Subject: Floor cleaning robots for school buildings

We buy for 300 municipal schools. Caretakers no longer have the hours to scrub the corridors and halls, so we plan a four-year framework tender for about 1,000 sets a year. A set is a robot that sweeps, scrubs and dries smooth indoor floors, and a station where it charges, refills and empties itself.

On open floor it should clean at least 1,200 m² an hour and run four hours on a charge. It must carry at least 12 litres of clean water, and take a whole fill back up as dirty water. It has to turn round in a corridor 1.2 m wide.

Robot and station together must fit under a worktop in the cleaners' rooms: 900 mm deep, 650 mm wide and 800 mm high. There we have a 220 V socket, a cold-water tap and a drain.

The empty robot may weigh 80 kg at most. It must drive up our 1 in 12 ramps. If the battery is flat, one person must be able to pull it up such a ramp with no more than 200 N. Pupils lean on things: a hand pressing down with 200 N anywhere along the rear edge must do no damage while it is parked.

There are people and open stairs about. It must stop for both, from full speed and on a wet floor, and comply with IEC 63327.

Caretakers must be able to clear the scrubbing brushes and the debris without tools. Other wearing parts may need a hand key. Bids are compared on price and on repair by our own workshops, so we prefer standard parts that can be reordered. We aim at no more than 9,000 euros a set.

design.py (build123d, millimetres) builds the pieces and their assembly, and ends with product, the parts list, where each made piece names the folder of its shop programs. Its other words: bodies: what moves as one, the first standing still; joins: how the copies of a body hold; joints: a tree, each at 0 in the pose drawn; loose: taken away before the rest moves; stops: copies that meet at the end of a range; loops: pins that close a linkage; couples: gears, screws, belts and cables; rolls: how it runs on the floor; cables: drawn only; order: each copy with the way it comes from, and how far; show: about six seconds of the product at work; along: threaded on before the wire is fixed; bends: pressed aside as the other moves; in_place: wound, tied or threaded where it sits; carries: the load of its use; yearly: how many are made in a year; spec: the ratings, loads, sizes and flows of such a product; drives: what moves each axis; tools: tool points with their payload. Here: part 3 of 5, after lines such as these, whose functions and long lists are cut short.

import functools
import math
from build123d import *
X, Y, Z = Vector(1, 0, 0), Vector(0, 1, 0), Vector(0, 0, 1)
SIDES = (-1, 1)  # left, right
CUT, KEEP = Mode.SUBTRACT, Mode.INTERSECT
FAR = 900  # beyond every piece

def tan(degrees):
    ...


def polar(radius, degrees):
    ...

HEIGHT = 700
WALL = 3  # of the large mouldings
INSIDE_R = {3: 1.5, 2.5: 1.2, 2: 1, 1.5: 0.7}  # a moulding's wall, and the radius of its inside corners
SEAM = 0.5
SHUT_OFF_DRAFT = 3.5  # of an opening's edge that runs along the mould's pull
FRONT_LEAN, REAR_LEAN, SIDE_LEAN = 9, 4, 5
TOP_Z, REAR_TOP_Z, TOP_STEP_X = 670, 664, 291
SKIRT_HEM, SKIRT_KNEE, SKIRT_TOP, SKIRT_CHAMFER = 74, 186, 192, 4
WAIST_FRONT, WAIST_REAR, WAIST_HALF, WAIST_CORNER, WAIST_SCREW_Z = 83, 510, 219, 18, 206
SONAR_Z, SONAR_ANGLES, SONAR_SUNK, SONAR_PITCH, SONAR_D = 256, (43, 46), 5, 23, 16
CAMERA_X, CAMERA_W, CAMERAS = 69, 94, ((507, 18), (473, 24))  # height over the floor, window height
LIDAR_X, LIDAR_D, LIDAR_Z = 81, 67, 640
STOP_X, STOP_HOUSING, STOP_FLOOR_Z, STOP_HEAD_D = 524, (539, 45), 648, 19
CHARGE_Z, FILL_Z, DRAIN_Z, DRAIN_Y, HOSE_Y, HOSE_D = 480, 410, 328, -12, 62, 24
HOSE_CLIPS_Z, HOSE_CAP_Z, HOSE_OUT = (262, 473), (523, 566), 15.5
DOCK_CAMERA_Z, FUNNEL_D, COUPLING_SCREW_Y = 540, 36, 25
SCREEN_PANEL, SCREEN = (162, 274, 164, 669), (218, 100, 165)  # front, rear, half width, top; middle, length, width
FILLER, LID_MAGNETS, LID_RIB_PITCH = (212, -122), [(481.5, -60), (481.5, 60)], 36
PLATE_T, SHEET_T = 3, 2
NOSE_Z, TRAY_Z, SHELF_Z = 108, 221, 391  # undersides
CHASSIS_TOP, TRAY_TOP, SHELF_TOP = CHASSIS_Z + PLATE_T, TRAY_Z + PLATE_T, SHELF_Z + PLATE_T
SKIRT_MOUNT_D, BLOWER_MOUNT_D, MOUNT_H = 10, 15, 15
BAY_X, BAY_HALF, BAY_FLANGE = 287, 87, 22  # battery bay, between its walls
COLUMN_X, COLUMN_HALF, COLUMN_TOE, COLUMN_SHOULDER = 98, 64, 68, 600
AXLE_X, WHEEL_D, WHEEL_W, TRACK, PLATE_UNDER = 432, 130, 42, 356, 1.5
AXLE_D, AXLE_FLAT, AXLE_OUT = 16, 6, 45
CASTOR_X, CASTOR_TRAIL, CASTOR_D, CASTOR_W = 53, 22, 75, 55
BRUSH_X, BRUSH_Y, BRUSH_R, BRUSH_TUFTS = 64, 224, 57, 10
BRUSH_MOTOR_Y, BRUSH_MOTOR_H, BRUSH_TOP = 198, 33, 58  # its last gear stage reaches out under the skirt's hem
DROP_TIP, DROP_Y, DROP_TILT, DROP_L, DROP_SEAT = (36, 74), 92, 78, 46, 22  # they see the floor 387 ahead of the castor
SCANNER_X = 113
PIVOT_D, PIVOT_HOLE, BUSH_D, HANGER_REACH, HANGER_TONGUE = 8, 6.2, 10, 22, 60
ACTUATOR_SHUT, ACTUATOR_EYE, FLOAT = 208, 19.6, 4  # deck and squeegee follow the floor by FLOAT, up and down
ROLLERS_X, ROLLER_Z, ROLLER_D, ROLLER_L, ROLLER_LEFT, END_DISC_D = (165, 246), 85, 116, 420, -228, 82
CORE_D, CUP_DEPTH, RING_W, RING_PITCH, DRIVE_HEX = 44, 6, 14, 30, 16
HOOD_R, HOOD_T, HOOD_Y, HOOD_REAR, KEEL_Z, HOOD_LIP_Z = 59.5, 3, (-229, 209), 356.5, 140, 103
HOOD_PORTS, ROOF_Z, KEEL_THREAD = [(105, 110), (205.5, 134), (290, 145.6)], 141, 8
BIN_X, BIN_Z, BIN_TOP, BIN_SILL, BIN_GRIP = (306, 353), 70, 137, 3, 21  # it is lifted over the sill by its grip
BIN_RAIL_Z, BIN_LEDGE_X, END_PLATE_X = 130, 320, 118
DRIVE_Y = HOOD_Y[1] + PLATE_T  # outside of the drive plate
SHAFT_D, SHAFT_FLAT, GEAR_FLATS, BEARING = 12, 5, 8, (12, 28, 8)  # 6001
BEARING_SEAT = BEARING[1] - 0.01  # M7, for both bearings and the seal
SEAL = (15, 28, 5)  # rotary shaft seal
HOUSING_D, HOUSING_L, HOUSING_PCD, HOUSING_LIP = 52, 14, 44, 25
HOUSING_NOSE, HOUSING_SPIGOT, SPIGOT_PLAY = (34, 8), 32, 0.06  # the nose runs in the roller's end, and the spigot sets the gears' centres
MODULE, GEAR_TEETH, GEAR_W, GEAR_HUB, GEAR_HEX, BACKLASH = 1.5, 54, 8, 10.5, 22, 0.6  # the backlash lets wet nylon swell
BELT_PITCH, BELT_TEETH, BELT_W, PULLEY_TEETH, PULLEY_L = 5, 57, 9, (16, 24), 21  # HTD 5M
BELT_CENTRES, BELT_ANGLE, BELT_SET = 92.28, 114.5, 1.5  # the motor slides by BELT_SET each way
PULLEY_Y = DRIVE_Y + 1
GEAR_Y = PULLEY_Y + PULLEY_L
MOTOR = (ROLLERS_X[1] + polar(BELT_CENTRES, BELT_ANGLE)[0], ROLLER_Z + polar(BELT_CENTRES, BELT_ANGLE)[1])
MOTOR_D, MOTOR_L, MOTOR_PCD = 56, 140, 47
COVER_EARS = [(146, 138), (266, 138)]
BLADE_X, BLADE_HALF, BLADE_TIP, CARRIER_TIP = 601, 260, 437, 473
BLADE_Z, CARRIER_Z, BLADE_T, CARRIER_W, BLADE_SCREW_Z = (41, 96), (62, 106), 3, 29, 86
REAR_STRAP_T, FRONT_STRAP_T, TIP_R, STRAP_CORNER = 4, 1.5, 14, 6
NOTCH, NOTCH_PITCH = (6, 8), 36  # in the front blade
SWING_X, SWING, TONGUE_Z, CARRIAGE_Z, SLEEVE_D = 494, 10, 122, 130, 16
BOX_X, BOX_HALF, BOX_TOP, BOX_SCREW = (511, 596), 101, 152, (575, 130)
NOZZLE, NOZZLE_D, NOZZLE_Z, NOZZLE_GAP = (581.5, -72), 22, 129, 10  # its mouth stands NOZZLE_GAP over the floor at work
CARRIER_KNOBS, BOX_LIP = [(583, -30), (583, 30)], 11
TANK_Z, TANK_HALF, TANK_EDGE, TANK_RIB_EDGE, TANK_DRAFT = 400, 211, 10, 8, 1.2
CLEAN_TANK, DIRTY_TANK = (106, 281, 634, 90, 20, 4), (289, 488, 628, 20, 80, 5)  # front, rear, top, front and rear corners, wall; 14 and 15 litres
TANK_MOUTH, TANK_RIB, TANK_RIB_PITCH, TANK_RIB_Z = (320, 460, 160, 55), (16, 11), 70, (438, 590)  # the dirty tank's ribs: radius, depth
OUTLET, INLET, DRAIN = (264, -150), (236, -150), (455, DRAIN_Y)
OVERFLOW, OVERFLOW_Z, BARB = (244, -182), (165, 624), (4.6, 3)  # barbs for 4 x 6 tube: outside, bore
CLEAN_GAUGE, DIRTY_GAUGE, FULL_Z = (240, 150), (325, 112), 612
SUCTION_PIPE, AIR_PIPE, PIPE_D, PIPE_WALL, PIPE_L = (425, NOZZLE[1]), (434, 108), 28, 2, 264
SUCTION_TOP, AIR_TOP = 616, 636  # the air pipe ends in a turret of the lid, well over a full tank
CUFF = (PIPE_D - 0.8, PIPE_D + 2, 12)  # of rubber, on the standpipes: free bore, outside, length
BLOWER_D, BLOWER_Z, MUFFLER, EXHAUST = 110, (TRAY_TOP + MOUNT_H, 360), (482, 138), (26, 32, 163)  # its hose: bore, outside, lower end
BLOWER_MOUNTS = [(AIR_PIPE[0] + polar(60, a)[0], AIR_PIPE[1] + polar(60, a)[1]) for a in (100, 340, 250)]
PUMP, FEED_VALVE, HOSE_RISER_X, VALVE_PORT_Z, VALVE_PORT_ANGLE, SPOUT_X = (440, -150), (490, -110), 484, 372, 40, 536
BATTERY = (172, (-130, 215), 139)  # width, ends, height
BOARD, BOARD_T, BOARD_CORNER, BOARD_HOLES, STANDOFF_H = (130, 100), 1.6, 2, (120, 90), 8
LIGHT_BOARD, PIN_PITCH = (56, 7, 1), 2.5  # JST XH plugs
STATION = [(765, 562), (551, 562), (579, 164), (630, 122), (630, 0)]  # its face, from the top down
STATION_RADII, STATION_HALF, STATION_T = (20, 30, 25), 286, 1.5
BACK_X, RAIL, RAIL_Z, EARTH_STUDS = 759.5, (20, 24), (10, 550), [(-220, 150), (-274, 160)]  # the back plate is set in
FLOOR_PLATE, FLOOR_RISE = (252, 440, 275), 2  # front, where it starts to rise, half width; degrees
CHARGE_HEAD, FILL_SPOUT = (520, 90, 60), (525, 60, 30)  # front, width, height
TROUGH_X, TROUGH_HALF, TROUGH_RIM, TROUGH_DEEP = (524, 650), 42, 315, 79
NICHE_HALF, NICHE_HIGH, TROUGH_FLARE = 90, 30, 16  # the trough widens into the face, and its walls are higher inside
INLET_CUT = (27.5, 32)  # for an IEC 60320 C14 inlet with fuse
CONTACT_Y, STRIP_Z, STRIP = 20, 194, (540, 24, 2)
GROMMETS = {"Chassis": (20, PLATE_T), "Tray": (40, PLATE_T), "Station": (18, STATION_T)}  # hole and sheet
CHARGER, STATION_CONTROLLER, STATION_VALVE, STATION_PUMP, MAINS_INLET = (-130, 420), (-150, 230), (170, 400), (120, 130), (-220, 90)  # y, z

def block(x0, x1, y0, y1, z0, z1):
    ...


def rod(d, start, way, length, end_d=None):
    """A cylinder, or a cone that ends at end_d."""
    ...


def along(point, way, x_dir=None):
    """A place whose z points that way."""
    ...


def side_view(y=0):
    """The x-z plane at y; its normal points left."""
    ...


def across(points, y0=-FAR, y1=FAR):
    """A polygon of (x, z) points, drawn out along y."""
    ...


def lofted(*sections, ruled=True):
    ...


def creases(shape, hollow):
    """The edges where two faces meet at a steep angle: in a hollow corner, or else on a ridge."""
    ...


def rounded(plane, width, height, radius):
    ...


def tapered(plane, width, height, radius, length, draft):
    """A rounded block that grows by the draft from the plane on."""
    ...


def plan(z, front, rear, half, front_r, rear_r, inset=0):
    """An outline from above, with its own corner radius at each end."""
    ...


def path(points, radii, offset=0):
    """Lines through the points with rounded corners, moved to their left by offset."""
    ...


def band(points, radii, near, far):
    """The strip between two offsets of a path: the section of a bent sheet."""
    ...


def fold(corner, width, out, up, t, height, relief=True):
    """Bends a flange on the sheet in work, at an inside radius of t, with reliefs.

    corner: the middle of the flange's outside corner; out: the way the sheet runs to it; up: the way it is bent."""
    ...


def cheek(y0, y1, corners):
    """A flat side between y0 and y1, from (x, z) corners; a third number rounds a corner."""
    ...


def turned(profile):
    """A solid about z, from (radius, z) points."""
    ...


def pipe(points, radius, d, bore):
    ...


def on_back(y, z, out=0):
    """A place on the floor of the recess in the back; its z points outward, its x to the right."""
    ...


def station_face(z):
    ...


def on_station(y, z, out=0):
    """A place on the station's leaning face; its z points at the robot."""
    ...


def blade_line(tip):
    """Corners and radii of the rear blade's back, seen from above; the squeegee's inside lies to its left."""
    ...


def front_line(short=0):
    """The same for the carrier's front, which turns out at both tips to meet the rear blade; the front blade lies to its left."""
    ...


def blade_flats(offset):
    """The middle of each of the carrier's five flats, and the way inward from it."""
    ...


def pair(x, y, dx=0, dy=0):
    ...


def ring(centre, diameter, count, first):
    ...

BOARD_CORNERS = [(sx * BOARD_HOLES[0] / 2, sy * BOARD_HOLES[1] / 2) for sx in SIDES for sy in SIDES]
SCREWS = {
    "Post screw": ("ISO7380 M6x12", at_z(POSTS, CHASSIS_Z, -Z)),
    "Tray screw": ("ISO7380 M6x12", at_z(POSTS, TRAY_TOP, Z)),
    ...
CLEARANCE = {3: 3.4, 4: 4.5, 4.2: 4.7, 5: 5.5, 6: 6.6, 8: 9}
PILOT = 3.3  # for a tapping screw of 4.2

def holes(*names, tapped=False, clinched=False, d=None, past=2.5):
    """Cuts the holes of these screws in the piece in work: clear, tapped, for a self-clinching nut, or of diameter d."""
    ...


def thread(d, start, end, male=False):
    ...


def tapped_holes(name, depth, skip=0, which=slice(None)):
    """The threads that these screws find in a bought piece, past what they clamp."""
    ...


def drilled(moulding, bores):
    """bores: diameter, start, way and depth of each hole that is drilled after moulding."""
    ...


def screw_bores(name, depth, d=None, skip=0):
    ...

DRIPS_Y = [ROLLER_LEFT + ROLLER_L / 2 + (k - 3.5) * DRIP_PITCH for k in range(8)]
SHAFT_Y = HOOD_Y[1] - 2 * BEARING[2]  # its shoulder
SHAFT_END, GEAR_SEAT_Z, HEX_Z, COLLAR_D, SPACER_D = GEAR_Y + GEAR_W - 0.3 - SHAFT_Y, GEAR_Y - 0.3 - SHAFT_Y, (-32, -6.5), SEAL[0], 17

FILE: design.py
@functools.cache
def make_roller_shaft():
    r, start = SHAFT_D / 2, HEX_Z[0]
    with BuildPart() as shaft:
        with BuildSketch(Plane.XY.offset(start)):
            RegularPolygon(DRIVE_HEX / 2, 6, major_radius=False)
        extrude(amount=SHAFT_END - start)
        add(turned([(0, start), (7, start), (10, start + 3), (10, HEX_Z[1]), (COLLAR_D / 2, HEX_Z[1]), (COLLAR_D / 2, 0), (r, 0), (r, SHAFT_END - 0.5), (r - 0.5, SHAFT_END), (0, SHAFT_END)]), mode=KEEP)
        add(block(SHAFT_FLAT, r, -r, r, DRIVE_Y - SHAFT_Y, SHAFT_END), mode=CUT)
        add([block(s * GEAR_FLATS / 2, s * r, -r, r, GEAR_SEAT_Z, SHAFT_END) for s in SIDES], mode=CUT)
        add(rod(5, (0, 0, SHAFT_END), -Z, 11), mode=CUT)  # M5
        add(turned([(0, SHAFT_END), (2.1, SHAFT_END), (2.1, SHAFT_END - 15), (0, SHAFT_END - 16.3)]), mode=CUT)
    return shaft.part


@functools.cache
def make_bearing_housing():
    """For two bearings 6001 and, on the wet side, a shaft seal; z = 0 lies on the drive plate."""
    r, seat, lip, spigot = (d / 2 for d in (HOUSING_D, BEARING_SEAT, HOUSING_LIP, HOUSING_SPIGOT - SPIGOT_PLAY))
    nose, end = HOUSING_NOSE[0] / 2, -HOUSING_L - HOUSING_NOSE[1]
    with BuildPart() as housing:
        add(turned([(lip, 0), (lip, PLATE_T), (spigot, PLATE_T), (spigot, 0), (r, 0), (r, -HOUSING_L), (nose, -HOUSING_L), (nose, end), (seat + 0.5, end), (seat, end + 0.5), (seat, 0)]))
        add([rod(4, (x, y, 0), -Z, HOUSING_L) for x, y in ring((0, 0), HOUSING_PCD, 3, -90)], mode=CUT)  # M4
    return housing.part


def spacer(length):
    """Its chamfered end bears on the bearing's inner ring alone."""
    with BuildPart() as sleeve:
        add(turned([(6.1, 0), (COLLAR_D / 2, 0), (SPACER_D / 2, (SPACER_D - COLLAR_D) / 2), (SPACER_D / 2, length), (6.1, length)]))
    return sleeve.part


def make_short_spacer():
    return spacer(PULLEY_Y - HOOD_Y[1])


def make_long_spacer():
    return spacer(GEAR_Y - HOOD_Y[1])


def flatted_bore(play):
    return rod(SHAFT_D + 2 * play, (0, 0, -1), Z, 30) - block(SHAFT_FLAT + play, 9, -9, 9, -2, 31)


def gear_outline():
    """Involute teeth of 20 degrees."""
    pitch, step = MODULE * GEAR_TEETH / 2, 360 / GEAR_TEETH
    base, tip, root = polar(pitch, 20)[0], pitch + MODULE, pitch - 1.25 * MODULE

    def roll(radius):
        angle = math.acos(base / radius)
        return math.degrees(math.tan(angle) - angle)

    flank = [(r, math.degrees((math.pi * MODULE - BACKLASH) / 4 / pitch) + roll(pitch) - roll(r)) for r in (root, pitch, tip)]
    rise, fall = [polar(r, -a) for r, a in flank], [polar(r, a) for r, a in flank[::-1]]
    tooth = [Edge.make_three_point_arc(*rise), Edge.make_line(rise[-1], fall[0]), Edge.make_three_point_arc(*fall), Edge.make_line(fall[-1], polar(root, step - flank[0][1]))]
    return Face(Wire([edge.rotate(Axis.Z, k * step) for k in range(GEAR_TEETH) for edge in tooth]))


def hexagon(across_flats, length):
    with BuildPart() as bar:
        with BuildSketch():
            RegularPolygon(across_flats / 2, 6, major_radius=False)
        extrude(amount=length)
    return bar.part


@functools.cache
def make_gear():
    """Its screw draws it on to the steel hub in its hexagon pocket."""
    boss = GEAR_HEX / 2 + 3.5
    with BuildPart() as gear:
        extrude(gear_outline(), amount=GEAR_W)
        for z, way in ((0, 1), (GEAR_W, -1)):
            add(turned([(boss, z), (36, z), (35.7, z + way * 2.6), (boss + 0.3, z + way * 2.6)]), mode=CUT)
        add(turned([(2.75, 0), (boss, 0), (boss, GEAR_W), (boss - 0.1, GEAR_HUB), (2.75, GEAR_HUB)]))
        add(hexagon(GEAR_HEX + 0.1, GEAR_W), mode=CUT)
    return gear.part


HUB_SLOT = (GEAR_FLATS + 0.05, SHAFT_D + 0.05, 1.5)  # width, length, corner radius


@functools.cache
def make_gear_hub():
    """It takes the torque from the shaft's two flats."""
    with BuildPart() as hub:
        add(hexagon(GEAR_HEX, GEAR_W))
        extrude(rounded(Plane.XY, *HUB_SLOT), amount=GEAR_W, mode=CUT)
    return hub.part


def gear_cover_skin(inset=0):
    """It narrows outward for draft, and slopes over the motor's pulley."""
    def outline(y, less):
        with BuildSketch(side_view(y)) as room:
            with Locations([(x, ROLLER_Z) for x in ROLLERS_X]):
                Circle(46.5 - less)
            with Locations(Pos(MOTOR) * Rot(0, 0, BELT_ANGLE + 180)):
                Circle(18 - less)
                Polygon((0, less - 18), (70, less - 35), (70, 35 - less), (0, 18 - less), align=None)
            fillet(room.vertices(), 4 + less)
        return room.sketch
    top = GEAR_Y + GEAR_HUB + 5.5 - inset
    with BuildPart() as skin:
        add(lofted(outline(DRIVE_Y - inset, inset), outline(top, inset + 0.6)))
        add(Solid.extrude(Face(Wire.make_polygon([(0, top, 135), (0, top - 12, 190), (0, top + 5, 190), (0, top + 5, 135)])), (FAR, 0, 0)), mode=CUT)
    return skin.part


def make_gear_cover():
    with BuildPart() as room:
        add(gear_cover_skin(2))
        fillet(creases(room, False).filter_by_position(Axis.Y, GEAR_Y, FAR), INSIDE_R[2])
    with BuildPart() as cover:
        add(gear_cover_skin())
        with BuildSketch(side_view(DRIVE_Y)):
            with Locations([(x, z - 7) for x, z in COVER_EARS]):
                SlotCenterToCenter(14, 11, rotation=90)
        extrude(amount=-3)
        add(room.part, mode=CUT)
        holes("Gear cover screw")
    return cover.part


def bin_skin(inset=0):
    (front, rear), (left, right) = BIN_X, HOOD_Y
    return tapered(Plane(origin=((front + rear) / 2, (left + right) / 2, ROOF_Z), z_dir=-Z), rear - front + 0.6 - 2 * inset, right - left - 0.9 - 2 * inset, 4 - inset, ROOF_Z - BIN_Z - inset, -0.6)


def bin_mouth(down=0):
    low, rim = 118 - down, BIN_RAIL_Z - BIN_SILL - 1 - down
    return across([(250, low), (BIN_X[0] + 6, low), (340, rim), (BIN_X[1] - 2.7, rim), (BIN_X[1] - 2, BIN_TOP), (400, BIN_TOP), (400, 200), (250, 200)])


def make_debris_bin():
    """Its tall back slides in the hood's rail; the rear roller throws debris over its low front. It pulls out by itself, through the skirt door."""
    front, left = BIN_X[0], HOOD_Y[0]
    grip = Plane(origin=(front + 22, left + 2 - BIN_GRIP / 2, ROOF_Z), z_dir=-Z)
    with BuildPart() as tray:
        add(bin_skin())
        add((tapered(grip, 36, BIN_GRIP + 4, 4, 30, -1) - tapered(grip, 28, BIN_GRIP - 5, 4, 30, -1)) & bin_mouth(3))
        add(bin_skin(2), mode=CUT)
        add(bin_mouth(), mode=CUT)
        add([rod(3, (BIN_LEDGE_X - 4, y, BIN_Z - 1), Z, 4) for y in DRIPS_Y], mode=CUT)  # drain holes
    return tray.part


# ================================================================ Squeegee

def blade_band(tip, near, far, low, high):
    return Solid.extrude(Pos(0, 0, low) * band(*blade_line(tip), near, far), (0, 0, high - low))


def front_band(near, far, low, high):
    return Solid.extrude(Pos(0, 0, low) * band(*front_line(), near, far), (0, 0, high - low))


def carrier_outline(z, inset=0):
    back, front = path(*blade_line(CARRIER_TIP + inset), BLADE_T + inset), path(*front_line(inset), -inset)
    return Pos(0, 0, z) * Face(Wire([*back, *front[::-1]]))


def carrier_skin(inset=0):
    """Its draft squeezes the blades."""
    low, high = CARRIER_Z
    return lofted(carrier_outline(low - inset, inset - 0.4), carrier_outline(high - inset, inset))


CARRIER_BORES = screw_bores("Blade screw", CARRIER_W, skip=FRONT_STRAP_T + BLADE_T)


def carrier_moulding():
    low, high = CARRIER_Z
    ribs = [tapered(Plane(origin=Vector(point.X, point.Y, BLADE_SCREW_Z - 7) - Z.cross(way) * 5, x_dir=way, z_dir=Z), 34, 1.6, 0.5, 26, 0.5) for point, way in blade_flats(BLADE_T + CARRIER_W / 2)]
    with BuildPart() as room:
        add(carrier_skin(WALL))
        chamfer(room.edges().group_by(Axis.Z)[-1], INSIDE_R[WALL])
        add(ribs + [rod(12, (x, y, high - 10), Z, 8, 12.4) for x, y in CARRIER_KNOBS], mode=CUT)
    with BuildPart() as carrier:
        add(carrier_skin())
        add(room.part, mode=CUT)
        add([rod(NOZZLE_D, (*NOZZLE, high - 4), Z, 5), *(rod(6, (x, y, high - 9), Z, 10) for x, y in CARRIER_KNOBS)], mode=CUT)
    return carrier.part


def make_squeegee_carrier():
    return drilled(carrier_moulding(), CARRIER_BORES)


def make_carrier_sole():
    """It shuts the hollow carrier, and leaves an air channel of 29 x 18 between the blades."""
    with BuildPart() as sole:
        extrude(carrier_outline(CARRIER_Z[0]), amount=BLADE_T, dir=-Z)
        add(rod(NOZZLE_D, (*NOZZLE, CARRIER_Z[0]), -Z, BLADE_T), mode=CUT)
    return sole.part


def make_rear_blade():
    with BuildPart() as blade:
        add(blade_band(BLADE_TIP, 0, BLADE_T, *BLADE_Z))
        holes("Blade screw", d=5)
    return blade.part


def make_front_blade():
    """Its ends shut the channel, so that all the air comes in with the water, through its eight notches."""
    (wide, high), flats = NOTCH, blade_flats(BLADE_T + CARRIER_W)
    notches = [(flats[0], 0), (flats[-1], 0), *((flat, s * NOTCH_PITCH / 2) for flat in flats[1:-1] for s in SIDES)]
    with BuildPart() as blade:
        add(front_band(0, BLADE_T, *BLADE_Z))
        add([along(Vector(point.X, point.Y, BLADE_Z[0]), way, Z) * block(-1, high, x - wide / 2, x + wide / 2, -1, 4) for (point, way), x in notches], mode=CUT)
        holes("Blade screw", d=5)
    return blade.part


def make_rear_strap():
    with BuildPart() as strap:
        add(blade_band(CARRIER_TIP, -REAR_STRAP_T, 0, *CARRIER_Z))
        add(cheek(-FAR, FAR, [(CARRIER_TIP, CARRIER_Z[0], STRAP_CORNER), (FAR, CARRIER_Z[0]), (FAR, FAR), (CARRIER_TIP, FAR)]), mode=KEEP)
        holes("Blade screw", tapped=True)
    return strap.part


def make_front_strap():
    with BuildPart() as strap:
        add(front_band(BLADE_T, BLADE_T + FRONT_STRAP_T, CARRIER_Z[0] + 2, BLADE_Z[1]))
        holes("Blade screw")
    return strap.part


def make_squeegee_bracket():
    """With its two thumb screws eased, the carrier slides out of the slots to the rear."""
    (front, rear), z, half = BOX_X, CARRIER_Z[1], BOX_HALF + PLATE_T
    tongue = [(SWING_X, TONGUE_Z - PLATE_T), (SWING_X + 7, TONGUE_Z - PLATE_T), (SWING_X + 7 + TONGUE_Z - PLATE_T - z, z), (front + 10, z)]
    with BuildPart() as bracket:
        add(block(front + 6, rear, -half, half, z, z + PLATE_T))
        extrude(Plane.XZ * band(tongue, [PLATE_T, 2 * PLATE_T], 0, PLATE_T), amount=22, both=True)
        extrude(plan(TONGUE_Z - PLATE_T, SWING_X - 9, SWING_X + 4, 22, 8, 0.5), amount=PLATE_T)
        for s in SIDES:
            fold(((front + rear) / 2 + 3, s * half, z), rear - front - 6, Y * s, Z, PLATE_T, 9)
            add(cheek(s * BOX_HALF, s * half, [(front + 6, z + 7), (rear, z + 7), (rear, BOX_TOP - 4, 5), (front + 6, BOX_TOP - 4, 5)]))
        with BuildSketch(Plane.XY.offset(z)):  # for the elbow, the carrier's sprue and the thumb screws
            for (x, y), width in ((NOZZLE, NOZZLE_D + 3), ((CARRIER_KNOBS[0][0], 0), 9), *((knob, CLEARANCE[5]) for knob in CARRIER_KNOBS)):
                with Locations((x + 15, y)):
                    SlotCenterToCenter(30, width)
        extrude(amount=PLATE_T, mode=CUT)
        holes("Squeegee box screw")
        holes("Swing pivot", d=PIVOT_HOLE)
    return bracket.part

def make_squeegee_box():
    """Its tongue holds the swing pivot's upper end."""
    (front, rear), deep, gap, tongue = BOX_X, BOX_TOP - CARRIER_Z[1] - 6.5, 2 * SHEET_T, 22
    with BuildPart() as box:
        add(block(front + gap, rear - gap, gap - BOX_HALF, BOX_HALF - gap, BOX_TOP - SHEET_T, BOX_TOP))
        extrude(plan(BOX_TOP, SWING_X - 12, front + 3 * gap, tongue - 2, 16, 1), amount=-SHEET_T)
        for s in SIDES:
            fold((front, s * (BOX_HALF - gap + tongue + 1) / 2, BOX_TOP), BOX_HALF - gap - tongue - 1, -X, -Z, SHEET_T, deep)
            fold(((front + rear) / 2, s * BOX_HALF, BOX_TOP), rear - front - 2 * gap, Y * s, -Z, SHEET_T, deep, relief=False)
        fold((rear, 0, BOX_TOP), 2 * (BOX_HALF - gap), X, -Z, SHEET_T, BOX_LIP, relief=False)  # open below, for the thumb screws
        with BuildSketch(Plane.YZ.offset(front)):
            with Locations((NOZZLE[1], NOZZLE_Z - 13)):
                SlotCenterToCenter(26, PIPE_D + 4, rotation=90)  # for the hose
        extrude(amount=SHEET_T, mode=CUT)
        holes("Squeegee box screw", clinched=True)
        holes("Swing pivot", d=PIVOT_D + 0.2)
    return box.part


SLEEVE = (SLEEVE_D, SLEEVE_D + 3, BUSH_D)  # seat, collar and bore
SLEEVE_Z = (TONGUE_Z + 1.6 - CARRIAGE_Z - PLATE_T, BOX_TOP - SHEET_T - 1 - CARRIAGE_Z - PLATE_T)


def make_swing_sleeve():
    """It is welded into the carriage, whose top lies on z = 0, and has a bush at each end."""
    (r, collar, bore), (low, high) = (d / 2 for d in SLEEVE), SLEEVE_Z
    with BuildPart() as sleeve:
        add(turned([(bore, low), (r - 0.5, low), (r, low + 0.5), (r, 0), (collar, 0), (collar, high), (bore, high)]))
    return sleeve.part


# ================================================================ Tanks

def tank_ribs(inset):
    """Upright grooves that stiffen the dirty tank's front and rear against the vacuum."""
    (r, deep), (low, high) = TANK_RIB, TANK_RIB_Z
    with BuildPart() as groove:
        with BuildSketch(Plane.XZ):
            with Locations((0, (low + high) / 2)):
                SlotCenterToCenter(high - low, 2 * (r + inset), rotation=90)
            split(bisect_by=Plane.YZ)
        revolve(axis=Axis.Z)
    return [Pos(x + way * (r - deep), (k - (count - 1) / 2) * TANK_RIB_PITCH, 0) * Rot(0, 0, 90 - 90 * way) * groove.part for x, way, count in ((DIRTY_TANK[0], -1, 6), (DIRTY_TANK[1], 1, 4)) for k in range(count)]


@functools.cache
def tank_skin(tank, inset=0):
    """It is widest just over its lower edge. The dirty tank's mould opens along x, so its front and rear are upright."""
    front, rear, top, front_r, rear_r, _ = tank
    lean, ribbed = (top - TANK_Z - 2 * TANK_EDGE) * tan(TANK_DRAFT), tank == DIRTY_TANK
    edge = [(TANK_EDGE - rise, TANK_EDGE - run) for run, rise in (polar(TANK_EDGE - inset, a) for a in (90, 55, 25, 0))]
    rows = [(TANK_Z + dz, more, 0) for dz, more in edge] + [(top - dz, more + lean, lean * ribbed) for dz, more in edge[::-1]]
    with BuildPart() as skin:
        add(lofted(*(plan(z, front - out, rear + out, TANK_HALF, front_r, rear_r, more) for z, more, out in rows)))
        if ribbed:
            add(tank_ribs(inset), mode=CUT)
            rims = [edge for edge in skin.edges(Select.LAST) if min(abs(edge.center().X - x) for x in (front + inset, rear - inset)) < 0.01]
            fillet(rims, TANK_RIB_EDGE - inset)
    return skin.part


def tank_ports(tank):
    """x, y, z and diameter of each round opening."""
    if tank == CLEAN_TANK:
        return [*((*spot, TANK_Z, 12) for spot in (OUTLET, INLET, CLEAN_GAUGE)), (*OVERFLOW, TANK_Z, PIPE_D), (*FILLER, tank[2] - tank[5], 36)]
    return [(*SUCTION_PIPE, TANK_Z, PIPE_D), (*AIR_PIPE, TANK_Z, PIPE_D), (*DRAIN, TANK_Z, 18), (*DIRTY_GAUGE, TANK_Z, 20)]


def hollow_tank(tank):
    wall = tank[5]
    with BuildPart() as hollow:
        add(tank_skin(tank))
        add(tank_skin(tank, wall), mode=CUT)
        add([rod(d, (x, y, z - 1), Z, wall + 2) for x, y, z, d in tank_ports(tank)], mode=CUT)
        if tank == DIRTY_TANK:
            extrude(plan(tank[2] + 1, *TANK_MOUTH, TANK_MOUTH[3]), amount=-wall - 2, mode=CUT)
    return hollow.part


def make_clean_tank():
    return hollow_tank(CLEAN_TANK)


def make_dirty_tank():
    return hollow_tank(DIRTY_TANK)


def tank_pipe(low, high):
    with BuildPart() as tube:
        add(sleeve(PIPE_D - 2 * PIPE_WALL, PIPE_D, low, high))
    return tube.part


@functools.cache
def make_standpipe():
    """Its top lies on z = 0."""
    return tank_pipe(-PIPE_L, 0)


def make_overflow_pipe():
    """It leads an overfill through the frame to the floor, past the electrics."""
    return tank_pipe(*OVERFLOW_Z)


# ================================================================ Circuit boards

def bare_board(length, width, thickness, corners=()):
    with BuildPart() as board:
        with BuildSketch():
            RectangleRounded(length, width, BOARD_CORNER)
            for corner in corners:
                with Locations(corner):
                    Circle(1.6, mode=CUT)
        extrude(amount=thickness)
    return board.part


def make_power_board():
    return bare_board(*BOARD, BOARD_T, BOARD_CORNERS)


def make_control_board():
    return bare_board(*BOARD, BOARD_T, BOARD_CORNERS)


@functools.cache
def make_light_board():
    return bare_board(*LIGHT_BOARD)


# ================================================================ Station

def make_station_skin():
    with BuildPart() as skin:
        extrude(Plane.XZ * band(STATION, STATION_RADII, 0, STATION_T), amount=STATION_HALF, both=True)
        add(on_station(0, TROUGH_RIM) * tapered(Plane(origin=(0, (NICHE_HIGH - TROUGH_DEEP) / 2, -3)), 2 * NICHE_HALF + 2, NICHE_HIGH + TROUGH_DEEP + 2, 1, 6, 0), mode=CUT)
        add([on_station(0, z + 2) * rod(d, (0, 0, -3), Z, 6) for z, d in ((CHARGE_Z, 50), (FILL_Z, GROMMETS["Station"][0]), (STRIP_Z, 6))], mode=CUT)  # for leads and hose
        holes("Charge head screw", "Fill spout screw")
        holes("Floor plate screw", "Trough screw", tapped=True)
    return skin.part


@functools.cache
def make_station_side():
    x, top = STATION[0]
    with BuildPart() as wall:
        add(cheek(0, STATION_T, [(x, 0), (x, top), *((*corner, r) for corner, r in zip(STATION[1:4], STATION_RADII)), STATION[4]]))
    return wall.part


@functools.cache
def make_back_rail():
    """The left one; the right one is the same, upside down."""
    (deep, wide), (low, high) = RAIL, RAIL_Z
    angle = [(BACK_X - deep, -STATION_HALF), (BACK_X, -STATION_HALF), (BACK_X, wide - STATION_HALF)]
    with BuildPart() as rail:
        extrude(Pos(0, 0, low) * band(angle, [2 * STATION_T], 0, STATION_T), amount=high - low)
        add(rod(4, (BACK_X, *EARTH_STUDS[1]), -X, STATION_T), mode=CUT)
        holes("Back plate screw", tapped=True)
    return rail.part


def make_back_plate():
    x, top = BACK_X, STATION[0][1] - STATION_T - SEAM
    with BuildPart() as plate:
        add(block(x, x + STATION_T, SEAM - STATION_HALF, STATION_HALF - SEAM, 2, top))
        add([rod(d, (x - 1, y, z), X, 4) for y, z, d in ((*STATION_VALVE, 14), (*STATION_PUMP, 18), (*EARTH_STUDS[0], 4))], mode=CUT)
        with BuildSketch(Plane.YZ.offset(x)):
            with Locations((CHARGER[0], 330), (CHARGER[0], 510)), GridLocations(20, 0, 8, 1):
                SlotOverall(36, 4, rotation=90)  # vents
            with Locations(MAINS_INLET):
                RectangleRounded(*INLET_CUT, 1.5)
        extrude(amount=STATION_T, mode=CUT)
        holes("Back plate screw", "Station unit screw")
    return plate.part


def make_floor_plate():
    (front, knee, half), foot = FLOOR_PLATE, STATION[-1][0]
    section = [(front, 0), (knee, 0), (foot, (foot - knee) * tan(FLOOR_RISE)), (foot, 32)]
    with BuildPart() as plate:
        extrude(Plane.XZ * band(section, [2 * STATION_T] * 2, 0, STATION_T), amount=half, both=True)
        extrude(plan(-1, front, FAR, half + 0.001, 30, 1), amount=40, mode=KEEP)
        holes("Floor plate screw")
    return plate.part


def head_skin(head, z, inset=0):
    """A cup on the station's face, along z of its own."""
    front, width, high = head
    return tapered(Plane(origin=(0, 0, -inset)), width - 2 * inset, high - 2 * inset, 6 - inset, round(station_face(z) - front), -1)


def station_head(head, z, screw, openings):
    with BuildPart() as room:
        add(head_skin(head, z, 2.5))
        seats = [on_station(0, z + 2).inverse() * Pos(point) for point, _ in SCREWS[screw][1]]
        add([rod(7.4, (seat.position.X, 0, 0), Z, 40, 8.2) for seat in seats], mode=CUT)
        fillet(room.edges().group_by(Axis.Z)[-1], INSIDE_R[2.5])
    with BuildPart() as cup:
        add(head_skin(head, z))
        add(room.part, mode=CUT)
        add([rod(PILOT + 0.2, (seat.position.X, 0, 0), Z, round(station_face(z) - head[0]) - 2.5, PILOT - 0.4) for seat in seats], mode=CUT)
        add([rod(10, (x, 0, 20), Z, 30) for x in openings], mode=CUT)
    return cup.part


def make_charge_head():
    return station_head(CHARGE_HEAD, CHARGE_Z, "Charge head screw", (-CONTACT_Y, CONTACT_Y))


def make_fill_spout():
    return station_head(FILL_SPOUT, FILL_Z, "Fill spout screw", (0,))


def trough_front(inset=0):
    """All over the rim outside the cabinet."""
    return across([(-FAR, 0), (inset, 0), (inset + (NICHE_HIGH + 5) * tan(SHUT_OFF_DRAFT), NICHE_HIGH + 5), (-FAR, NICHE_HIGH + 5)])


@functools.cache
def trough_skin(inset=0):
    """Its rim lies on z = 0, and the station's face on x = 0. An overfill runs over the front, outside the cabinet."""
    front, rear = (x - round(station_face(TROUGH_RIM)) for x in TROUGH_X)
    floor = [(front - 5, inset - 48), (front + 23 + inset / 2, inset - 48), (8 + inset / 2, 3 + inset - TROUGH_DEEP), (rear + 5, inset - TROUGH_DEEP)]
    half = [(front, TROUGH_HALF), (-TROUGH_FLARE, TROUGH_HALF), (-3, NICHE_HALF), (rear, NICHE_HALF)]

    def outline(z):
        with BuildSketch(Plane.XY.offset(z)) as rim:
            Polygon(*((x, -y) for x, y in half), *half[::-1], align=None)
            fillet(rim.vertices(), 7)
            offset(amount=-inset - (NICHE_HIGH + 1 - z) * tan(0.8) - 0.01)
        return rim.sketch
    with BuildPart() as skin:
        add(lofted(outline(-TROUGH_DEEP - 5), outline(NICHE_HIGH + inset)))
        add(cheek(-FAR, FAR, [floor[0], (*floor[1], INSIDE_R[2.5] + inset), (*floor[2], 4) if inset else floor[2], floor[3], (rear + 5, -FAR), (front - 5, -FAR)]), mode=CUT)
    return skin.part


TROUGH_BORES = [(CLEARANCE[4.2], Vector(-2.5, y, -11), X, 2.5) for _, y in pair(0, 0, 0, NICHE_HALF + 11)]


def trough_moulding():
    with BuildPart() as room:
        add(trough_skin(2.5))
        fillet(creases(room, False).filter_by_position(Axis.Z, -FAR, 0), INSIDE_R[2.5])
    with BuildPart() as trough:
        add(trough_skin())
        add(lofted(*(plan(z, -2.5 + more / 2, -more / 2, NICHE_HALF + 19 - more, 0.5, 0.5) for z, more in ((-22, 0.5), (0, 0)))))  # ears
        fillet([edge for edge in creases(trough, True) if edge.length > 15 and abs(edge.center().Y) > TROUGH_HALF], INSIDE_R[2.5])
        add([room.part, trough_front()], mode=CUT)
    return trough.part


def make_trough():
    return drilled(trough_moulding(), TROUGH_BORES)



def solid(*pieces, less=()):
    with BuildPart() as whole:
        add(list(pieces))
        if less:
            add(list(less), mode=CUT)
    return whole.part


def sleeve(bore, d, z0, z1):
    return turned([(bore / 2, z0), (d / 2, z0), (d / 2, z1), (bore / 2, z1)])


def bores(threads):
    return [rod(t["d"], t["from"], Vector(t["to"]) - Vector(t["from"]), (Vector(t["to"]) - Vector(t["from"])).length) for t in threads]


@functools.cache
def make_hub_axle():
    """Axle and stator; z points outward and x up."""
    end = -WHEEL_W / 2 - AXLE_OUT
    return solid(rod(AXLE_D, (0, 0, end), Z, 14 - end), rod(88, (0, 0, -13), Z, 26), less=[block(AXLE_FLAT, 9, -9, 9, end, -WHEEL_W / 2 - 3), rod(8, (0, 0, end), Z, 20)])


@functools.cache
def make_hub():
    w = WHEEL_W / 2
    shell = turned([(8.1, -w), (52, -w), (52, w - 1), (42, w - 1), (41, w - 2.5), (12, w - 1), (10, w + 1), (0, w + 1), (0, 14.2), (8.1, 14.2), (8.1, 13.2), (44.5, 13.2), (44.5, -13.2), (8.1, -13.2)])
    cover_screws = ring((0, 0), 94, 6, 30)
    return solid(shell, *(rod(5.5, (x, y, w - 1), Z, 1.2, 4.5) for x, y in cover_screws), less=[rod(2.5, (x, y, w + 1), -Z, 2) for x, y in cover_screws])


@functools.cache
def make_tyre():
    with BuildPart() as tyre:
        add(sleeve(104, WHEEL_D, -WHEEL_W / 2, WHEEL_W / 2))
        fillet(tyre.edges().filter_by(GeomType.CIRCLE).group_by(SortBy.RADIUS)[-1], 6)
    return tyre.part


CASTOR_AXLE = (CASTOR_X + CASTOR_TRAIL, 0, CASTOR_D / 2)


def make_castor_plate():
    with BuildPart() as plate:
        extrude(plan(NOSE_Z - 3, CASTOR_X - 30, CASTOR_X + 30, 52, 8, 8), amount=3)
        add(Pos(CASTOR_X, 0, NOSE_Z) * turned([(0, -3), (28, -3), (28, -9), (7, -9), (7, -15.4), (14, -15.4), (14, -18), (0, -18)]))
        holes("Castor screw")
    return plate.part


def make_castor_fork():
    (x, _, z), top, half = CASTOR_AXLE, NOSE_Z - 9.2, CASTOR_W / 2
    leg = [(CASTOR_X - 20, top - 4), (CASTOR_X + 20, top - 4), (x + 4, 72), (x + 11, z - 11, 10), (x - 15, z - 11, 10), (CASTOR_X - 15, 52), (CASTOR_X - 27, 73)]
    return solid(Pos(CASTOR_X, 0, 0) * sleeve(14.2, 66, top - 6, top), *(cheek(s * (half - 4.5), s * (half - 2), leg) for s in SIDES),
                 rod(8, (x, -half, z), Y, 2 * half), *(rod(13, (x, s * (half - 2), z), Y * s, 3) for s in SIDES))


def make_castor_wheels():
    w, r = CASTOR_W / 2 - 4.7, CASTOR_D / 2
    with BuildPart() as wheels:
        half = [(4.1, w), (9, w), (10, w - 2), (r - 11, w - 2), (r - 10, w - 0.5), (r, w - 0.5), (r, 1), (10, 1)]
        add(turned(half + [(a, -b) for a, b in half[::-1]]))
        fillet(wheels.edges().filter_by(GeomType.CIRCLE).group_by(SortBy.RADIUS)[-1], 7)
    return wheels.part


def make_brush_motor():
    x, y, z = BRUSH_X, BRUSH_MOTOR_Y, NOSE_Z - BRUSH_MOTOR_H
    case = [block(x - 20, x + 20, y - 40, y, z, NOSE_Z), rod(40, (x, y, z), Z, BRUSH_MOTOR_H), rod(31.5, (x - 4, y - 39, NOSE_Z - 16.5), -Y, 45)]
    stage = [rod(26, (x, y, BRUSH_TOP), Z, z - BRUSH_TOP), block(x - 13, x + 13, y, BRUSH_Y, BRUSH_TOP, SKIRT_HEM - 2), rod(26, (x, BRUSH_Y, BRUSH_TOP), Z, SKIRT_HEM - 2 - BRUSH_TOP)]
    return solid(*case, *stage, less=[rod(8.1, (x, BRUSH_Y, BRUSH_TOP), Z, 8), rod(14, (x, BRUSH_Y, BRUSH_TOP + 7.9), Z, 4.2), *bores(tapped_holes("Brush motor screw", 7, PLATE_T))])


BRUSH_THREAD = [thread(4, (0, 0, BRUSH_TOP - 15), (0, 0, BRUSH_TOP - 6))]


def make_brush_shaft():
    return solid(rod(8, (0, 0, BRUSH_TOP - 15), Z, 24), rod(13, (0, 0, BRUSH_TOP + 8), Z, 4), less=[block(3, 5, -5, 5, BRUSH_TOP - 15, BRUSH_TOP - 1), *bores(BRUSH_THREAD)])


def make_side_brush():
    """Its tufts reach the floor."""
    hub = turned([(2.2, BRUSH_TOP - 18), (27, BRUSH_TOP - 18), (27, BRUSH_TOP - 14), (12, BRUSH_TOP - 1.5), (2.2, BRUSH_TOP - 1.5)])
    tufts = []
    for k in range(BRUSH_TUFTS):
        root, tip = (Vector(*polar(r, (k + 0.5) * 360 / BRUSH_TUFTS), z) for r, z in ((21, BRUSH_TOP - 16), (BRUSH_R - 5.5, 4.5)))
        tufts.append(rod(5, root, tip - root, (tip - root).length, 14))
    return solid(hub, *tufts, less=[rod(8.1, (0, 0, BRUSH_TOP - 15), Z, 15) - block(3.05, 5, -5, 5, 0, BRUSH_TOP)])


def make_roller(shift):
    """Rings of tufts that run in the other roller's gaps; z = 0 is its free end."""
    core = CORE_D / 2
    rings = [(r, z + dz) for z in range(shift, ROLLER_L - RING_W + 1, RING_PITCH) for r, dz in ((core, 1), (ROLLER_D / 2, 0.3), (ROLLER_D / 2, RING_W - 0.3), (core, RING_W - 1))]
    with BuildPart() as roller:
        cup = [(HOUSING_NOSE[0] / 2 + 1, ROLLER_L), (HOUSING_NOSE[0] / 2 + 1, ROLLER_L - CUP_DEPTH), (0, ROLLER_L - CUP_DEPTH)]
        add(turned([(0, 22), (SHAFT_D / 2 + 0.05, 22), (SHAFT_D / 2 + 0.05, 0), (core, 0), *rings, (core, ROLLER_L), *cup]))
        with BuildSketch(Plane.XY.offset(ROLLER_L)):
            RegularPolygon(DRIVE_HEX / 2 + 0.1, 6, major_radius=False)
        extrude(amount=SHAFT_Y + HEX_Z[0] - ROLLER_LEFT - ROLLER_L - 1.2, mode=CUT)
    return roller.part


@functools.cache
def make_shaft_seal():
    """Its lip faces the water, at z = 0."""
    (r, rim), width = (d / 2 for d in SEAL[:2]), SEAL[2]
    return solid(turned([(rim, 0), (rim, width), (r + 1, width), (r, 1.5), (r + 0.6, 0.5), (r + 2, 0.5), (r + 2, width - 1.2), (rim - 1.2, width - 1.2), (rim - 1.2, 0)]))


def make_roller_motor():
    start = Vector(MOTOR[0], HOOD_Y[1], MOTOR[1])
    case = [rod(MOTOR_D, start, -Y, 45), rod(MOTOR_D - 2, start, -Y, MOTOR_L), rod(18, start, Y, 2), rod(12, start + Vector(0, 14 - MOTOR_L, 0), Vector(-1, 0, 1), MOTOR_D / 2 + 3)]
    return solid(*case, less=[rod(8.1, start + Y * 2, -Y, 14), rod(14, start - Y * 11.9, -Y, 4.2), *bores(tapped_holes("Roller motor screw", 8, PLATE_T))])


def make_motor_shaft():
    """z = 0 lies on the motor's face."""
    return solid(rod(8, (0, 0, -13), Z, 13 + GEAR_Y - HOOD_Y[1]), rod(13, (0, 0, -16), Z, 4), less=[block(3.5, 5, -5, 5, 3, 30)])


BELT_RADII = [teeth * BELT_PITCH / (2 * math.pi) for teeth in PULLEY_TEETH]
BELT_SLOPE = math.asin((BELT_RADII[1] - BELT_RADII[0]) / BELT_CENTRES)
BELT_RUN = BELT_CENTRES * math.cos(BELT_SLOPE)


def on_belt(s, out):
    """The point s along the belt, outside its pitch line; the roller lies at the origin and the motor on x."""
    (small, large), a = BELT_RADII, BELT_SLOPE
    wrap = small * (math.pi - 2 * a)
    if s < BELT_RUN or BELT_RUN + wrap < s < 2 * BELT_RUN + wrap:
        side, s = (1, s) if s < BELT_RUN else (-1, 2 * BELT_RUN + wrap - s)
        return (large + out) * math.sin(a) + s * math.cos(a), side * ((large + out) * math.cos(a) - s * math.sin(a))
    x, r, t = (BELT_CENTRES, small, math.pi / 2 - a - (s - BELT_RUN) / small) if s <= BELT_RUN + wrap else (0, large, a - math.pi / 2 - (s - 2 * BELT_RUN - wrap) / large)
    return x + (r + out) * math.cos(t), (r + out) * math.sin(t)


def make_belt():
    tooth = [(-1.7, -0.5), (-1.3, -1.6), (-0.6, -2.4), (0.6, -2.4), (1.3, -1.6), (1.7, -0.5)]
    inside = [on_belt((k + 0.5) * BELT_PITCH + u, out) for k in range(BELT_TEETH) for u, out in tooth]
    with BuildPart() as belt:
        with BuildSketch():
            with BuildLine():
                (small, large), end = BELT_RADII, on_belt(BELT_RUN - 1e-6, 1.2)
                start = on_belt(0, 1.2)
                Line(start, end)
                ThreePointArc(end, (BELT_CENTRES + small + 1.2, 0), (end[0], -end[1]))
                Line((end[0], -end[1]), (start[0], -start[1]))
                ThreePointArc((start[0], -start[1]), (-large - 1.2, 0), start)
            make_face()
            add(Face(Wire.make_polygon(inside)), mode=CUT)
        extrude(amount=BELT_W / 2, both=True)
    return belt.part


def pulley(teeth, centre, tooth_at, bore):
    r, (x, y) = teeth * BELT_PITCH / (2 * math.pi) - 0.57, on_belt((tooth_at + 0.5) * BELT_PITCH, 0)
    with BuildPart() as wheel:
        add(turned([(0, 0), (9, 0), (9, 7), (r + 1.8, 7), (r + 1.8, 8.5), (r, 8.5), (r, 19.5), (r + 1.8, 19.5), (r + 1.8, PULLEY_L), (0, PULLEY_L)]))
        with BuildSketch(Plane.XY.offset(8.5)):
            with PolarLocations(r, teeth, math.degrees(math.atan2(y, x - centre))):
                SlotOverall(4.6, 3.5)
        extrude(amount=11, mode=CUT)
        add(bore, mode=CUT)
    return wheel.part


PULLEY_THREAD = [thread(4, (4, 0, 3.5), (9, 0, 3.5))]


def make_motor_pulley():
    return pulley(PULLEY_TEETH[0], BELT_CENTRES, int(BELT_RUN / BELT_PITCH) + 2, [rod(8.02, (0, 0, 0), Z, PULLEY_L), rod(4, (0, 0, 3.5), X, 10)])


def make_roller_pulley():
    return pulley(PULLEY_TEETH[1], 0, BELT_TEETH - 2, flatted_bore(0.02))


def make_set_screw(d, length):
    with BuildPart() as grub:
        add(rod(d, (0, 0, 0), -Z, length))
        with BuildSketch():
            RegularPolygon(d / 4, 6, major_radius=False)
        extrude(amount=-length * 0.4, mode=CUT)
    return grub.part


@functools.cache
def make_actuator():
    """Its upper pin lies on the y axis; the rod leaves downward."""
    with BuildPart() as case:
        extrude(plan(-42, -45, 17, 17, 16, 16), amount=30)
        add([rod(16, (0, -ACTUATOR_EYE / 2, 0), Y, ACTUATOR_EYE), block(-8, 8, -ACTUATOR_EYE / 2, ACTUATOR_EYE / 2, -12, 0), rod(18, (0, 0, -42), -Z, 134), rod(32, (-28, 0, -42), -Z, 70)])
        add([rod(PIVOT_D + 0.05, (0, -20, 0), Y, 40), rod(12.2, (0, 0, -176), Z, 20), rod(15, (0, 0, -156), Z, 54)], mode=CUT)
    return case.part


@functools.cache
def make_actuator_rod():
    """Shut, with its pin on the y axis. The pin hangs in the slot's end; on the floor it floats in the slot."""
    top = ACTUATOR_SHUT - 102
    with BuildPart() as ram:
        add([rod(12, (0, 0, 0), Z, top), rod(14.6, (0, 0, top), -Z, 4)])
        for width, mode in ((16, Mode.ADD), (PIVOT_D + 0.05, CUT)):
            with BuildSketch(side_view()):
                with Locations((0, FLOAT)):
                    SlotCenterToCenter(2 * FLOAT, width, rotation=90)
            extrude(amount=ACTUATOR_EYE / 2, both=True, mode=mode)
    return ram.part


@functools.cache
def make_bush():
    return solid(sleeve(PIVOT_D + 0.02, BUSH_D, -4.5, 0), sleeve(PIVOT_D + 0.02, 15, 0, 1))


MOUNT_THREADS = [thread(4, (0, 0, 0), (0, 0, -10), True), thread(4, (0, 0, MOUNT_H), (0, 0, MOUNT_H - 4))]


@functools.cache
def make_rubber_mount(d):
    return solid(rod(d, (0, 0, 0), Z, MOUNT_H), rod(4, (0, 0, 0), -Z, 10), less=bores(MOUNT_THREADS[1:]))


def make_scanner():
    with BuildPart() as scanner:
        extrude(plan(CHASSIS_TOP, SCANNER_X - 28, SCANNER_X + 28, 28, 6, 6), amount=22)
        add(rod(52, (SCANNER_X, 0, CHASSIS_TOP + 22), Z, 23, 49))
        add(bores(tapped_holes("Scanner screw", 7, PLATE_T)), mode=CUT)
    return scanner.part


def make_lidar():
    r = LIDAR_D / 2
    head = turned([(0, LIDAR_Z), (r - 3, LIDAR_Z), (r - 3, TOP_Z - 8), (r, TOP_Z - 7), (r, HEIGHT - 1.5), (r - 1.5, HEIGHT), (0, HEIGHT)])
    return solid(Pos(LIDAR_X, 0, 0) * head, less=bores(tapped_holes("Lidar screw", 6, SHEET_T)))


def make_camera(k):
    z, high = CAMERAS[k]
    with BuildPart() as camera:
        with BuildSketch(Plane.YZ.offset(CAMERA_X)):
            with Locations((0, z)):
                SlotOverall(CAMERA_W, high)
        extrude(amount=COLUMN_X - CAMERA_X)
        add([rod(high / 2, (CAMERA_X, y, z), X, 1) for y in (-24, 24)] + bores(tapped_holes("Camera screw", 6, SHEET_T, slice(2 * k, 2 * k + 2))), mode=CUT)
    return camera.part


@functools.cache
def make_sonar():
    """Its two transducers stand in the shell; z = 0 is the seat outside."""
    cans = [Pos(s * SONAR_PITCH / 2, 0, 0) * turned([(0, -WALL), (SONAR_D / 2 - 0.2, -WALL), (SONAR_D / 2 - 0.2, 1), (6, 1), (6, 0.3), (0, 0.3)]) for s in SIDES]
    return solid(block(-20, 20, -9, 9, -WALL - 12, -WALL), *cans)


def make_bumper_switch(side):
    """Its lever points along -x, and its tip stands 0.7 off the skirt."""
    lever = Solid.extrude(Face(Wire.make_polygon([(-7.5, side * 12, 3), (-7.5, side * 9, 3), (-14.5, -side * 14, 3), (-15.5, -side * 14, 3)])), (0, 0, 4))
    return solid(block(-8, 8, -14, 14, 0, 10), lever, less=[rod(3.2, (0, s * 11, 0), Z, 10) for s in SIDES])


@functools.cache
def make_drop_sensor():
    return solid(rod(16, (0, 0, 0), Z, DROP_L), less=[rod(12, (0, 0, 0), Z, 1)])


def unit(width, length, height, pitch, fins=0, threaded=False):
    """A cased unit on a foot with two holes along y, with a socket on its top."""
    with BuildPart() as case:
        extrude(plan(0, -width / 2, width / 2, length / 2, 3, 3), amount=height)
        add([block(-min(width / 2, 12), min(width / 2, 12), -pitch / 2 - 5, pitch / 2 + 5, 0, 6 if threaded else 2), block(-5, 5, -length / 3, length / 3, height, height + 5)])
        add([rod(4 if threaded else CLEARANCE[4], (0, s * pitch / 2, 0), Z, 6) for s in SIDES], mode=CUT)
        for k in range(fins):
            y = (k - (fins - 1) / 2) * 8
            add(block(-width / 2, 6 - width / 2, y - 2, y + 2, 5, height), mode=CUT)
    return case.part


def unit_threads(pitch):
    return [thread(4, (0, s * pitch / 2, 0), (0, s * pitch / 2, 6)) for s in SIDES]


def make_pump():
    """Its motor lies along y, the head to the left."""
    return solid(rod(42, (0, -15, 23), Y, 68), block(-22, 22, -52, -15, 1, 46), block(-34, 34, -10, 10, 0, 2), block(-15, 15, -10, 10, 0, 10), *(rod(BARB[0], (s * 10, -35, 46), Z, 10) for s in SIDES),
                 less=[rod(CLEARANCE[4], (s * 28, 0, 0), Z, 2) for s in SIDES])


def make_speaker():
    return solid(turned([(0, 0), (25, 0), (25, 20), (22, 20), (6, 13), (0, 15)]))


def make_battery():
    """The bay's walls guide it within 1 mm, and its pointed pins find the socket from 3."""
    width, (left, right), high = BATTERY
    with BuildPart() as pack:
        add(block(BAY_X - width / 2, BAY_X + width / 2, left, right, TRAY_TOP, TRAY_TOP + high))
        chamfer(pack.edges().filter_by(Axis.Z).group_by(Axis.Y)[0], 6)
        add([block(BAY_X - 15, BAY_X + 15, right, right + 24, TRAY_TOP, TRAY_TOP + 5)])
        add([along((BAY_X + s * 12, left, TRAY_TOP + 28), -Y) * turned([(0, 0), (4, 0), (4, 9), (2, 13), (0, 13)]) for s in SIDES])
        add(block(BAY_X - 55, BAY_X + 55, right, right + 20, 300, 314) - block(BAY_X - 45, BAY_X + 45, right, right + 14, 300, 314))  # grip
        holes("Battery knob")
    return pack.part


def make_battery_socket():
    y = BATTERY[1][0]
    return solid(block(BAY_X - 26, BAY_X + 26, y - 26, y, TRAY_TOP, TRAY_TOP + 46), block(BAY_X - 41, BAY_X + 41, y - 22, y - 6, TRAY_TOP, TRAY_TOP + 2),
                 less=[*(along((BAY_X + s * 12, y, TRAY_TOP + 28), -Y) * turned([(0, 0), (5.5, 0), (4.05, 2.5), (4.05, 14), (0, 14)]) for s in SIDES), *(rod(CLEARANCE[4], (BAY_X + s * 34, y - 14, TRAY_TOP), Z, 2) for s in SIDES)])


def make_screen():
    (x, length, width), top = SCREEN, SCREEN_PANEL[3]
    return solid(block(x - length / 2, x + length / 2, -width / 2, width / 2, top - 11, top - 2.5), block(x - length / 2 + 4.3, x + length / 2 - 4.3, -width / 2 + 4.3, width / 2 - 4.3, top - 2.5, top - 0.2))


def make_stop_button():
    """z = 0 lies on the floor of its cup."""
    r, top = STOP_HEAD_D / 2, 20
    return solid(turned([(0, -26), (7, -26), (7, -14), (8, -14), (8, 0), (r, 0), (r, 4), (6, 4), (6, 11), (r, 11), (r, top - 1.5), (r - 1.5, top), (0, top)]))


def make_blower():
    (x, y), (low, high), inlet = AIR_PIPE, BLOWER_Z, AIR_TOP - PIPE_L
    body = turned([(0, low), (40, low), (40, high - 62), (BLOWER_D / 2, high - 58), (BLOWER_D / 2, high - 8), (20, high), (18, high), (18, inlet + 14), (PIPE_D / 2 + 0.1, inlet + 14), (PIPE_D / 2 + 0.1, inlet - 1), (0, inlet - 1)])
    feet = [along((x, y, low), Z, Vector(a - x, b - y, 0)) * block(0, 67, -8, 8, 0, 3) for a, b in BLOWER_MOUNTS]
    muffler = [rod(44, (*MUFFLER, low + 20), Z, 90), rod(EXHAUST[0] + 0.6, (*MUFFLER, low), Z, 20)]
    return solid(Pos(x, y, 0) * body, *feet, *muffler, less=[rod(EXHAUST[0] - 3, (*MUFFLER, low), Z, 80), *(rod(CLEARANCE[4], (a, b, low), Z, 3) for a, b in BLOWER_MOUNTS)])


def make_exhaust_hose():
    """It takes the wet air out under the chassis."""
    bore, d, end = EXHAUST
    return solid(Pos(*MUFFLER, 0) * sleeve(bore, d, end, BLOWER_Z[0] + 20))


VALVE_PORT = along((*DRAIN, VALVE_PORT_Z), (*polar(1, VALVE_PORT_ANGLE), 0), -Z)  # of the drain by hand: a barb from 19 to 41


def make_drain_valve():
    """Its spout turns down into the trough, and passes 13 litres a minute."""
    x, y = DRAIN
    body = [rod(36, (x, y, DRAIN_Z - 16), Z, SHELF_Z - DRAIN_Z + 16), block(x - 28, x + 28, y - 9, y + 9, SHELF_Z - 6, SHELF_Z), block(x - 20, x + 20, y - 42, y - 14, DRAIN_Z - 4, DRAIN_Z + 46)]
    spout = [rod(20, (x, y, DRAIN_Z), X, SPOUT_X + 9.5 - x), rod(18, (SPOUT_X, y, DRAIN_Z), -Z, 12)]
    ways = [rod(22.2, (x, y, SHELF_Z), -Z, 12), rod(16, (x, y, SHELF_Z), -Z, SHELF_Z - DRAIN_Z + 9), rod(15, (x, y, DRAIN_Z), X, SPOUT_X + 7.5 - x), rod(14, (SPOUT_X, y, DRAIN_Z), -Z, 12)]
    return solid(*body, *spout, VALVE_PORT * rod(18.8, (0, 0, 0), Z, 41), less=[*ways, VALVE_PORT * rod(13, (0, 0, 0), Z, 41), *bores(tapped_holes("Drain valve screw", 6, PLATE_T))])


def make_drain_hose():
    top, z = on_back(HOSE_Y, HOSE_CAP_Z[0] + 22, HOSE_OUT).position, WAIST_SCREW_Z + 1
    foot = top + Vector(tan(REAR_LEAN), 0, -1) * (top.Z - z)
    way = [top, foot, (HOSE_RISER_X, HOSE_Y, z), (HOSE_RISER_X, HOSE_Y, VALVE_PORT_Z), *((VALVE_PORT * Pos(0, 0, out)).position for out in (53, 19))]
    return pipe([Vector(p) for p in way], 15, HOSE_D, 18)


def make_hose_clamp():
    """Its worm lies underneath."""
    return solid(sleeve(HOSE_D, HOSE_D + 1.2, 0, 9), block(HOSE_D / 2 + 0.2, HOSE_D / 2 + 8, -8, 8, 0, 9))


def make_hose_cap():
    """With its tether; y runs up the hose, from the cap's lower end."""
    long = HOSE_CAP_Z[1] - HOSE_CAP_Z[0]
    tether = Location(Plane(origin=(-2, long / 2, 10), z_dir=X)) * sleeve(long - 2, long, 0, 4)
    return solid(rod(HOSE_D + 5, (0, 4, 0), Y, long - 8), tether, less=[rod(HOSE_D - 0.8, (0, 4, 0), Y, 18), rod(HOSE_D, (0, -4, 0), Y, 8)])


@functools.cache
def make_hose_clip():
    """z = 0 lies on the panel."""
    ring_ = along((0, -7, HOSE_OUT), Y) * sleeve(HOSE_D, HOSE_D + 5, 0, 14)
    return solid(ring_, block(-9, 9, -7, 7, 0, HOSE_OUT - HOSE_D / 2), less=[block(-9.5, 9.5, -8, 8, HOSE_OUT, FAR), rod(4, (0, 0, 0), Z, 5)])


def make_contact_plate():
    with BuildPart() as plate:
        extrude(rounded(Plane.XY, 74, 56, 6), amount=8)
        add([block(s * 6, s * 32, -18, 18, 7.5, 8) for s in SIDES] + [rod(4, (s * 30, 0, 0), Z, 6) for s in SIDES], mode=CUT)
        add(rod(16, (0, 0, 0), -Z, 7))
    return plate.part


def make_fill_coupling():
    """Behind the panel, with a funnel for the nozzle, a seal that floats to it, a check valve and a barb to the left."""
    y = COUPLING_SCREW_Y
    return solid(block(-y - 5, y + 5, -12, 22, -WALL - 5, -WALL), rod(FUNNEL_D + 1.6, (0, 0, -WALL), Z, WALL + 8), rod(18, (0, 0, -WALL - 12), Z, 12), rod(BARB[0], (0, 0, -WALL - 8.5), -X, 19),
                 less=[rod(14, (0, 0, -8), Z, 20), rod(14, (0, 0, -3), Z, 11, FUNNEL_D), *(rod(4, (s * y, 0, -WALL), -Z, 5) for s in SIDES)])

def make_dock_camera():
    """z = 0 lies on the panel's outside."""
    return solid(block(-15, 15, -15, 15, -WALL - 8, -WALL), rod(14, (0, 0, -WALL), Z, WALL + 1), less=[rod(9, (0, 0, 0.3), Z, 1)])


@functools.cache
def make_tank_foot():
    return solid(rod(24, (0, 0, SHELF_TOP), Z, TANK_Z - SHELF_TOP), less=[rod(5, (0, 0, SHELF_TOP), Z, 5.6)])


def tank_fitting(d, length, bore):
    """Spin-welded under a tank."""
    return solid(turned([(bore / 2, 0), (d / 2 + 5, 0), (d / 2 + 5, -4), (d / 2, -4), (d / 2, -length), (bore / 2, -length)]))


def make_float_gauge():
    """A reed chain in a stem, which the vacuum does not touch; its float lies at the bottom."""
    return solid(tank_fitting(16, 24, 0), rod(8, (0, 0, 0), Z, FULL_Z + 8 - TANK_Z), rod(19, (0, 0, 8), Z, 20))


FILLER_H = 16


def make_filler_neck():
    return solid(turned([(18, 0), (24, 0), (24, 4), (20, 4), (20, FILLER_H), (18, FILLER_H)]))


def make_filler_seal():
    """It grips the neck, in the top shell's hole; z = 0 lies on the deck."""
    return solid(turned([(19.7, -WALL), (21.5, -WALL), (21.5, 0), (24.5, 0), (24.5, 2), (19.7, 2)]))


def make_filler_cap():
    """A plug with a tall fin, which finger and thumb take from both sides; z = 0 lies on the neck."""
    with BuildPart() as cap:
        add(turned([(0, 0), (16, 0), (16, -8), (17.6, -8), (18.2, -5), (18.2, 0), (21, 0), (21, 2.5), (0, 2.5)]))
        add([block(-17, 17, -1.5, 1.5, 2.5, 16), rod(6, (-17, 0, 15.5), X, 34)])
    return cap.part


def make_cuff():
    return solid(sleeve(*CUFF[:2], -CUFF[2], 0))


def make_float_cage():
    """The cage hangs round the pipe, and its float shuts the air off 14 mm under the pipe's end, should the gauge fail."""
    top, lip = AIR_TOP, PIPE_D / 2 - PIPE_WALL
    cage = turned([(20, top - 46), (22, top - 46), (22, top + 16), (0, top + 16), (0, top + 14), (20, top + 14), (20, top + 2), (lip, top + 2), (lip, top), (CUFF[1] / 2, top), (CUFF[1] / 2, top - CUFF[2]),
                   (PIPE_D / 2 + 0.2, top - CUFF[2]), (PIPE_D / 2 + 0.2, top - CUFF[2] - 2), (20, top - CUFF[2] - 2)])
    windows = [Rot(0, 0, a) * block(-30, 30, -4, 4, top - 40, top - 16) for a in (0, 60, 120)]
    return solid(cage, less=windows + [rod(4.6, (x, y, top - 15), Z, 18) for x, y in ring((0, 0), 35, 16, 0)])
